**Product**
A single-use 5 mL tip for an air-displacement hand pipette, sold loose in bags of 250.

**Who needs it, and why**
Laboratory staff who move 1 to 5 mL at a time. A fresh tip for each liquid keeps the sample off the pipette and prevents carry-over.

**Volume**
- 5 million tips a year (20,000 bags)

**Goals and targets**
- With 5 mL drawn and the tip upright, at least 15 mm of air between the liquid and the pipette's cone
- Fills with 5 mL of water in about 5 s, then hangs for 20 s without dripping
- Pushes on with at most 50 N and ejects with at most 40 N
- Airtight at 2 kPa of suction, also with 1 N sideways at the spout
- Length at most 130 mm; mass at most 2.5 g, to limit waste
- Liquid level visible from outside

**Must fit**
- Pipette cone: 12 mm across its end, widening 0.07 mm in diameter per mm of length. When seated, its end lies 11.5 mm inside the tip's rim. No standard covers this cone, so confirm it on the target pipette before tooling.
- Ejector sleeve: 13.2 mm bore, slides along the cone and pushes the tip off
- Rack plate: 12.7 mm holes, in which the tip hangs
- 15 mL conical tube: 14.5 mm bore; the part of the tip below the pipette's grip must reach at least 90 mm in

**Environment**
- Used from 4 to 40 °C
- Touches water, buffers, ethanol and dilute bleach
- Autoclaved once by the user, empty and off the pipette: 121 °C for 20 minutes
- Sold non-sterile, but free of nucleases and pyrogens; nothing may leach into the sample

**Standard**
- Pipette and tip are calibrated together to ISO 8655

## Design

**What the tip has to withstand**

The liquid weighs only 5 g, so strength in use is easy. The hard loads come from handling: up to 50 N pushing on, up to 40 N pushing off, and 1 N sideways at the spout with a lever of over 100 mm. The seal must survive that side load, because any leak lets liquid drop and spoils the dose.

The other pressures are small. A column of 5 mL about 87 mm high needs 1,000 × 9.81 × 0.087 = 0.85 kPa of suction.

**Fitting 5 mL under a 12.7 mm hole**

The rack hole limits the barrel. I make it 12.4 mm across at the top, which leaves 0.3 mm of play in the hole.

The simplest shape is one straight cone from there to the spout. With a 0.6 mm wall it holds about 4.7 mL below the pipette's cone, even at the full 130 mm length, so it fails. The barrel therefore tapers slowly, from 12.4 to 8.8 mm, and a steeper nozzle of about 24° included angle closes it down over the last 15 mm.

Length is the next choice. A tip with just the 90 mm reach and the same end diameters leaves about 8 mm of air above 5 mL. At 117 mm overall, the room below the seated cone is about 6.7 mL and the air gap is 18 mm. The barrel and nozzle then reach 102.5 mm below the shoulder.

**Gripping the cone without a fight**

A socket with the cone's own taper locks by friction, since 2° a side is far below the friction angle. The question is how much of it should touch.

If it touches along its whole length with 0.05 mm of interference on diameter, the hoop force is 2π × 1,400 MPa × 0.66 mm × 0.004, or about 23 N per mm of depth. Over 10.8 mm, at a friction of 0.25, pushing on takes about 70 N. That is too much. A single narrow band at the cone's end would be easy to push on, but has almost no lever against rocking.

I use two bands. A guide band about 0.5 mm long lies just inside the mouth, and a sealing band 1 mm long ends at the cone's end. Their centres are 10 mm apart. Between them the socket is hollowed by 0.06 mm a side, so its middle clears the seated cone by 0.06 − 0.025 = 0.035 mm.

The sealing band is 11.95 mm across at the cone's end. Its stretch is 0.05/11.95 = 0.4%, against about 1.2% that I allow for polypropylene to spring back. It presses with about 80 N and the guide band with about 50 N; both are estimates to be tested. Pushing on then takes 130 × (0.25 + 0.035) = 37 N, and pulling off 130 × (0.25 − 0.035) = 28 N. The grip builds up, and is lost, over 0.05/0.07 = 0.7 mm of travel.

A 1 N push at the spout puts about 1 × 106/10 = 11 N on the guide band and 12 N on the sealing band. A band lifts on one side at roughly half its total grip, 25 N and 40 N, so both stay in contact.

**The mouth, the shoulder and the ledge**

The mouth opens to 13 mm and narrows over 0.7 mm to catch the cone. The lip is 14.2 mm across, so the 13.2 mm ejector sleeve bears on a flat ring 0.5 mm wide.

Below the collar, the outside slopes from 13.2 to 12.4 mm. This shoulder rests on the edge of the rack hole. Inside, a sloping ledge follows it, which keeps the wall even where the socket steps down to the barrel's bore. The ledge starts 2 mm beyond the seated cone, so it cannot stop the cone before the bands seal.

**The orifice**

The orifice is 1.5 mm. At 1 mL/s the water passes it at 0.57 m/s, which adds 0.16 kPa to the suction. A 1 mm orifice would add 0.8 kPa, nearly as much as the liquid column itself. Surface tension across 1.5 mm resists 4 × 0.072/0.0015 = 190 Pa, about 20 mm of water, which steadies the hanging liquid against small knocks.

The spout's end is 2.7 mm across, a narrow flat face from which the last drop can part. The bore narrows all the way from the liquid's surface to the orifice, and its two bends at the nozzle are rounded to 3 mm so that it drains.

**One material, one wall**

The tip is undyed medical polypropylene. It stands the autoclave and the listed liquids, and is translucent enough to show the level. Polyethylene is too close to melting at 121 °C. Polycarbonate, at about 2,300 MPa, would raise the push to about 60 N.

The wall is 0.6 mm in the barrel and nozzle, and 0.6 to 0.7 mm in the collar. That gives about 2.0 g. A 1 mm wall would come to about 3 g. A thinner one is harder to fill: the melt already runs 117 mm through 0.6 mm, a ratio of 195.

**Moulding a long, thin tube**

Five million a year calls for injection moulding. Eight impressions at 10 s a shot take 5,000,000/8 × 10 s, or about 1,740 hours. The mould has four like blocks of two impressions under one hot manifold.

The cavity draws along the axis and parts at the rim, so there is no lengthwise parting seam and every outside diameter falls toward the spout. The hollow in the socket must also release. The end nearest the mouth keeps about 0.5° of draft, which is why it is an arc only 0.06 mm deep.

The core is long and slender, so its tip is steadied in a seat at the orifice. A separate nozzle insert holds that seat. The outside steps from 8.8 to 8.7 mm at its joint, leaving a faint ring. Two opposite gates at the lip balance the flow round the core and keep scars off the seal and the wetted faces.

A ring in the bore, 0.1 mm high and just below the ledge, holds the tip on the core as the mould opens. A stripper then pushes on the rim, and the ring stretches by less than 0.2/11.2 = 1.8% as it slips off. That is more than the 1.2% I allow the bands, but it lasts only a moment and the ring seals nothing.

**From mould to bag**

There are no bought parts and nothing is joined. The tips are moulded, parted from their gates and stripped. A camera checks bend, orifice and socket, and samples from each cavity go on a gauge cone for depth and leaks. The tips are then counted into bags of 250.

**Check against the brief**

- Air above 5 mL: met, 18 mm.
- Fill in 5 s, hang for 20 s: to be tested. Ethanol is the hard case, with less than a third of water's surface tension.
- Push on and eject: 37 N and 28 N worked at room temperature; to be tested, above all at 4 °C, where the plastic is stiffer.
- Airtight at 2 kPa with 1 N sideways: the bands stay in contact by the working above; to be tested, also at 40 °C and after autoclaving.
- Length: met, 117 mm. Mass: met, about 2.0 g.
- Visible level: met, by undyed material and a thin wall.
- Cone and seating depth: met at the given sizes, which are still to be confirmed on the target pipette before tooling.
- Sleeve: met, 0.5 mm of bearing width a side when centred. The cone is 12.8 mm across at the rim, so the sleeve can shift 0.2 mm, which leaves about 0.3 mm.
- Rack: met; the shoulder catches the 12.7 mm hole.
- Tube: met, 102.5 mm of reach with 2.1 mm of clearance on diameter.
- Temperature, liquids and autoclave: suited by material; shape after steam to be tested.
- Nucleases, pyrogens and leaching: to be tested on clean-room samples.
- ISO 8655: to be tested with the pipette.
- Volume: met, with about 1,740 press hours.

The weak spots follow from the shallow taper and narrow bands. A socket 0.1 mm off size moves the seat by 0.1/0.07 = 1.4 mm. The socket has no tolerance yet; one must be worked out, with push and seal checked at both its limits, before the mould is cut. A cone with a taper of 0.065 takes 0.05 mm off the guide band, all its interference at the set depth, and with it the hold against a sideways push; if the pipette's cone measures so, the socket's taper must be changed to match. A user who drives the cone 0.5 mm too deep raises the interference to 0.085 mm and the ejection force to about 48 N, over the limit. The ledge does not prevent this; it only stops a cone that is forced much further. Driving it 0.5 mm too deep takes 37 × 0.085/0.05 = 63 N, though; after a push of 50 N, the most the brief allows, ejection takes 28 × 50/37 = 38 N. That is close to the limit and hangs on the assumed friction, so ejection after a 50 N push is to be tested too.

design.py (build123d, millimetres) builds the pieces and their assembly, and ends with product, the parts list, where each made piece names the folder of its shop programs. Its other words: order: each copy with the way it comes from, and how far; yearly: how many are made in a year; spec: the ratings, loads, sizes and flows of such a product.

FILE: design.py
"""5 mL pipette tip: one moulding in undyed polypropylene."""
from math import atan, cos, degrees, radians, tan

from build123d import *


# Outside; places along the axis count from the rim
LENGTH = 117
LIP_D, LIP_L = 14.2, 0.7
COLLAR_D, COLLAR_END_D, COLLAR_L = 14, 13.2, 13.7
SHOULDER_L = 0.8
BARREL_D, BARREL_END_D = 12.4, 8.8
NOZZLE_D, NOZZLE_L = 8.7, 15  # starts just under the barrel's size: a faint ring line
SPOUT_D, SPOUT_END_D, SPOUT_L = 2.8, 2.7, 1.2
LIP_R, BLEND_R = 0.1, 0.6
DRAFT = 1

# The 5 mL pipette's cone and the rack, to no standard; the taper is that of hand pipettes' tip cones
CONE_END_D, CONE_TAPER = 12, 0.07
SEAT_DEPTH, SEAT_PRESS = 11.5, 0.05  # depth of the cone's end, and its interference in both bands of the socket
RACK_HOLE_D = 12.7  # the shoulder rests on its edge
PUSH_ON, PULL_OFF, WEIGHT = 37, 28, 0.02  # N, both bands together, on a rigid cone at a friction of 0.25

# Inside
WALL = 0.6
SOCKET_L = 13.5  # has the cone's taper, down to a ledge inside the shoulder
LEAD_IN_D, LEAD_IN_L = 13, 0.7
GUIDE_L, SEAL_L = 0.5, 1  # the band at the mouth holds the tip straight, the band at the cone's end seals
RELIEF_H = 0.06  # the socket is hollowed clear of the cone between the bands, with no undercut
RING_AT, RING_W, RING_H = 15.4, 1.2, 0.1  # pull ring, keeps the tip on the core
ORIFICE_D = 1.5
BORE_R = 3  # lets the bore drain at both ends of the nozzle

BARREL_AT = COLLAR_L + SHOULDER_L
NOZZLE_AT = LENGTH - NOZZLE_L
SPOUT_AT = LENGTH - SPOUT_L
BORE_AT, BORE_END_AT = SOCKET_L + SHOULDER_L, NOZZLE_AT - WALL / 2
DRAFT_SLOPE = tan(radians(DRAFT))
BARREL_SLOPE = (BARREL_D - BARREL_END_D) / 2 / (NOZZLE_AT - BARREL_AT)
RELIEF_AT, SEAL_AT = LEAD_IN_L + GUIDE_L, SEAT_DEPTH - SEAL_L
WEDGE_TRAVEL = SEAT_PRESS / CONE_TAPER

LEAN = atan((LIP_D - BARREL_END_D) / 2 / NOZZLE_AT)
LYING = Location((0, 0, LIP_D / 2 * cos(LEAN)), (0, 90 + degrees(LEAN), 0))


def corners(sketch, *places):
    """The corners of a half section at these places along the axis."""
    return [v for v in sketch.vertices() if any(abs(v.Y - at) < 1e-6 for at in places)]


def on_socket(at, sunk=0):
    """A point of the half section on the socket's taper, or sunk below it."""
    return (CONE_END_D - SEAT_PRESS + CONE_TAPER * (SEAT_DEPTH - at)) / 2 + sunk, at


def on_bore(at, proud=0):
    """A point of the half section on the barrel's bore, or standing proud of it."""
    return BARREL_D / 2 - WALL - BARREL_SLOPE * (at - BARREL_AT) - proud, at


def outside():
    """Lip, collar, shoulder, barrel, nozzle and spout, as a solid."""
    with BuildPart() as body:
        with BuildSketch(Plane.XZ) as section:
            with BuildLine():
                Polyline(
                    (0, 0),
                    (LIP_D / 2, 0),
                    (LIP_D / 2 - DRAFT_SLOPE * LIP_L, LIP_L),
                    (COLLAR_D / 2, LIP_L + LIP_R),
                    (COLLAR_END_D / 2, COLLAR_L),
                    (BARREL_D / 2, BARREL_AT),
                    (BARREL_END_D / 2, NOZZLE_AT),
                    (NOZZLE_D / 2, NOZZLE_AT),
                    (SPOUT_D / 2, SPOUT_AT),
                    (SPOUT_END_D / 2, LENGTH),
                    (0, LENGTH),
                    close=True,
                )
            make_face()
            fillet(corners(section, LIP_L), LIP_R)
            fillet(corners(section, COLLAR_L, BARREL_AT, SPOUT_AT), BLEND_R)
        revolve(axis=Axis.Z)
    return body.part


def passage():
    """Lead-in, guide band, relief, sealing band, ledge, pull ring, bore and orifice, as a solid."""
    ring_start, ring_end = on_bore(RING_AT - RING_W / 2), on_bore(RING_AT + RING_W / 2)
    with BuildPart() as room:
        with BuildSketch(Plane.XZ) as section:
            with BuildLine():
                Polyline((0, 0), (LEAD_IN_D / 2, 0), on_socket(LEAD_IN_L), on_socket(RELIEF_AT))
                ThreePointArc(on_socket(RELIEF_AT), on_socket((RELIEF_AT + SEAL_AT) / 2, RELIEF_H), on_socket(SEAL_AT))
                Polyline(on_socket(SEAL_AT), on_socket(SOCKET_L), on_bore(BORE_AT), ring_start)
                ThreePointArc(ring_start, on_bore(RING_AT, RING_H), ring_end)
                Polyline(
                    ring_end,
                    on_bore(BORE_END_AT),
                    (ORIFICE_D / 2 + DRAFT_SLOPE * SPOUT_L, SPOUT_AT),
                    (ORIFICE_D / 2, LENGTH),
                    (0, LENGTH),
                    (0, 0),
                )
            make_face()
            fillet(corners(section, LEAD_IN_L, SOCKET_L, BORE_AT), BLEND_R)
            fillet(corners(section, BORE_END_AT, SPOUT_AT), BORE_R)
        revolve(axis=Axis.Z)
    return room.part


def make_tip():
    with BuildPart() as tip:
        add(outside())
        add(passage(), mode=Mode.SUBTRACT)
    return tip.part


def on_axis(at):
    return list((LYING * Pos(0, 0, at)).position)


if __name__ == "__main__":
    assembly = Compound(children=[
        LYING * make_tip(),  # Tip-1
    ])

BY_COLLAR = {"grip": "Tip-1", "at": on_axis(COLLAR_L / 2)}
ON_CONE = {"mate": f"pipette cone {CONE_END_D} mm", "from": 0, "to": SEAT_DEPTH,
           "by": ["hoop stretch and friction of the guide band and the sealing band on the cone"]}

product = {
    "name": "5 mL pipette tip",
    "yearly": 5_000_000,
    "pieces": {"Tip": {"folder": "tip", "material": "PP medical", "finish": "clear"}},  # undyed PP is translucent
    "order": [{"put": ["Tip-1"]}],
    "spec": {
        "size": [LENGTH, LIP_D, LIP_D],
        "grams": 2,
        "mates": [],  # 5 mL sockets follow no standard
        "wetted": ["Tip-1"],
        "meets": ["water", "ethanol", "bleach", "autoclave"],
        "range_c": [4, 121],  # used to 40; autoclaved empty and off the cone
        # 5 mL rises three quarters of the way; only air passes the socket
        "flows": [{"of": "water", "bar": 0.01, "in": on_axis(LENGTH - SPOUT_L / 2), "out": on_axis(LEAD_IN_L), "bore": ORIFICE_D}],
        "acts": [
            {"act": "lift", **BY_COLLAR, "by": ["weight"], "curve": [[0, WEIGHT], [LENGTH, WEIGHT]], "source": "worked"},
            {"act": "lower into rack", "mate": f"tip rack, hole {RACK_HOLE_D} mm", **BY_COLLAR, "by": ["weight"],
             "curve": [[0, -WEIGHT], [LENGTH - BARREL_AT, -WEIGHT]], "source": "worked"},
            {"act": "tip on", **ON_CONE, **BY_COLLAR,
             "curve": [[0, 0], [SEAT_DEPTH - WEDGE_TRAVEL, 0], [SEAT_DEPTH, PUSH_ON]], "source": "worked"},
            # Pulled by the collar; a pipette's ejector pushes on the rim with the same force
            {"act": "tip eject", **ON_CONE, **BY_COLLAR,
             "curve": [[0, PULL_OFF], [WEDGE_TRAVEL, 0], [SEAT_DEPTH, 0]], "source": "worked"},
        ],
    },
}
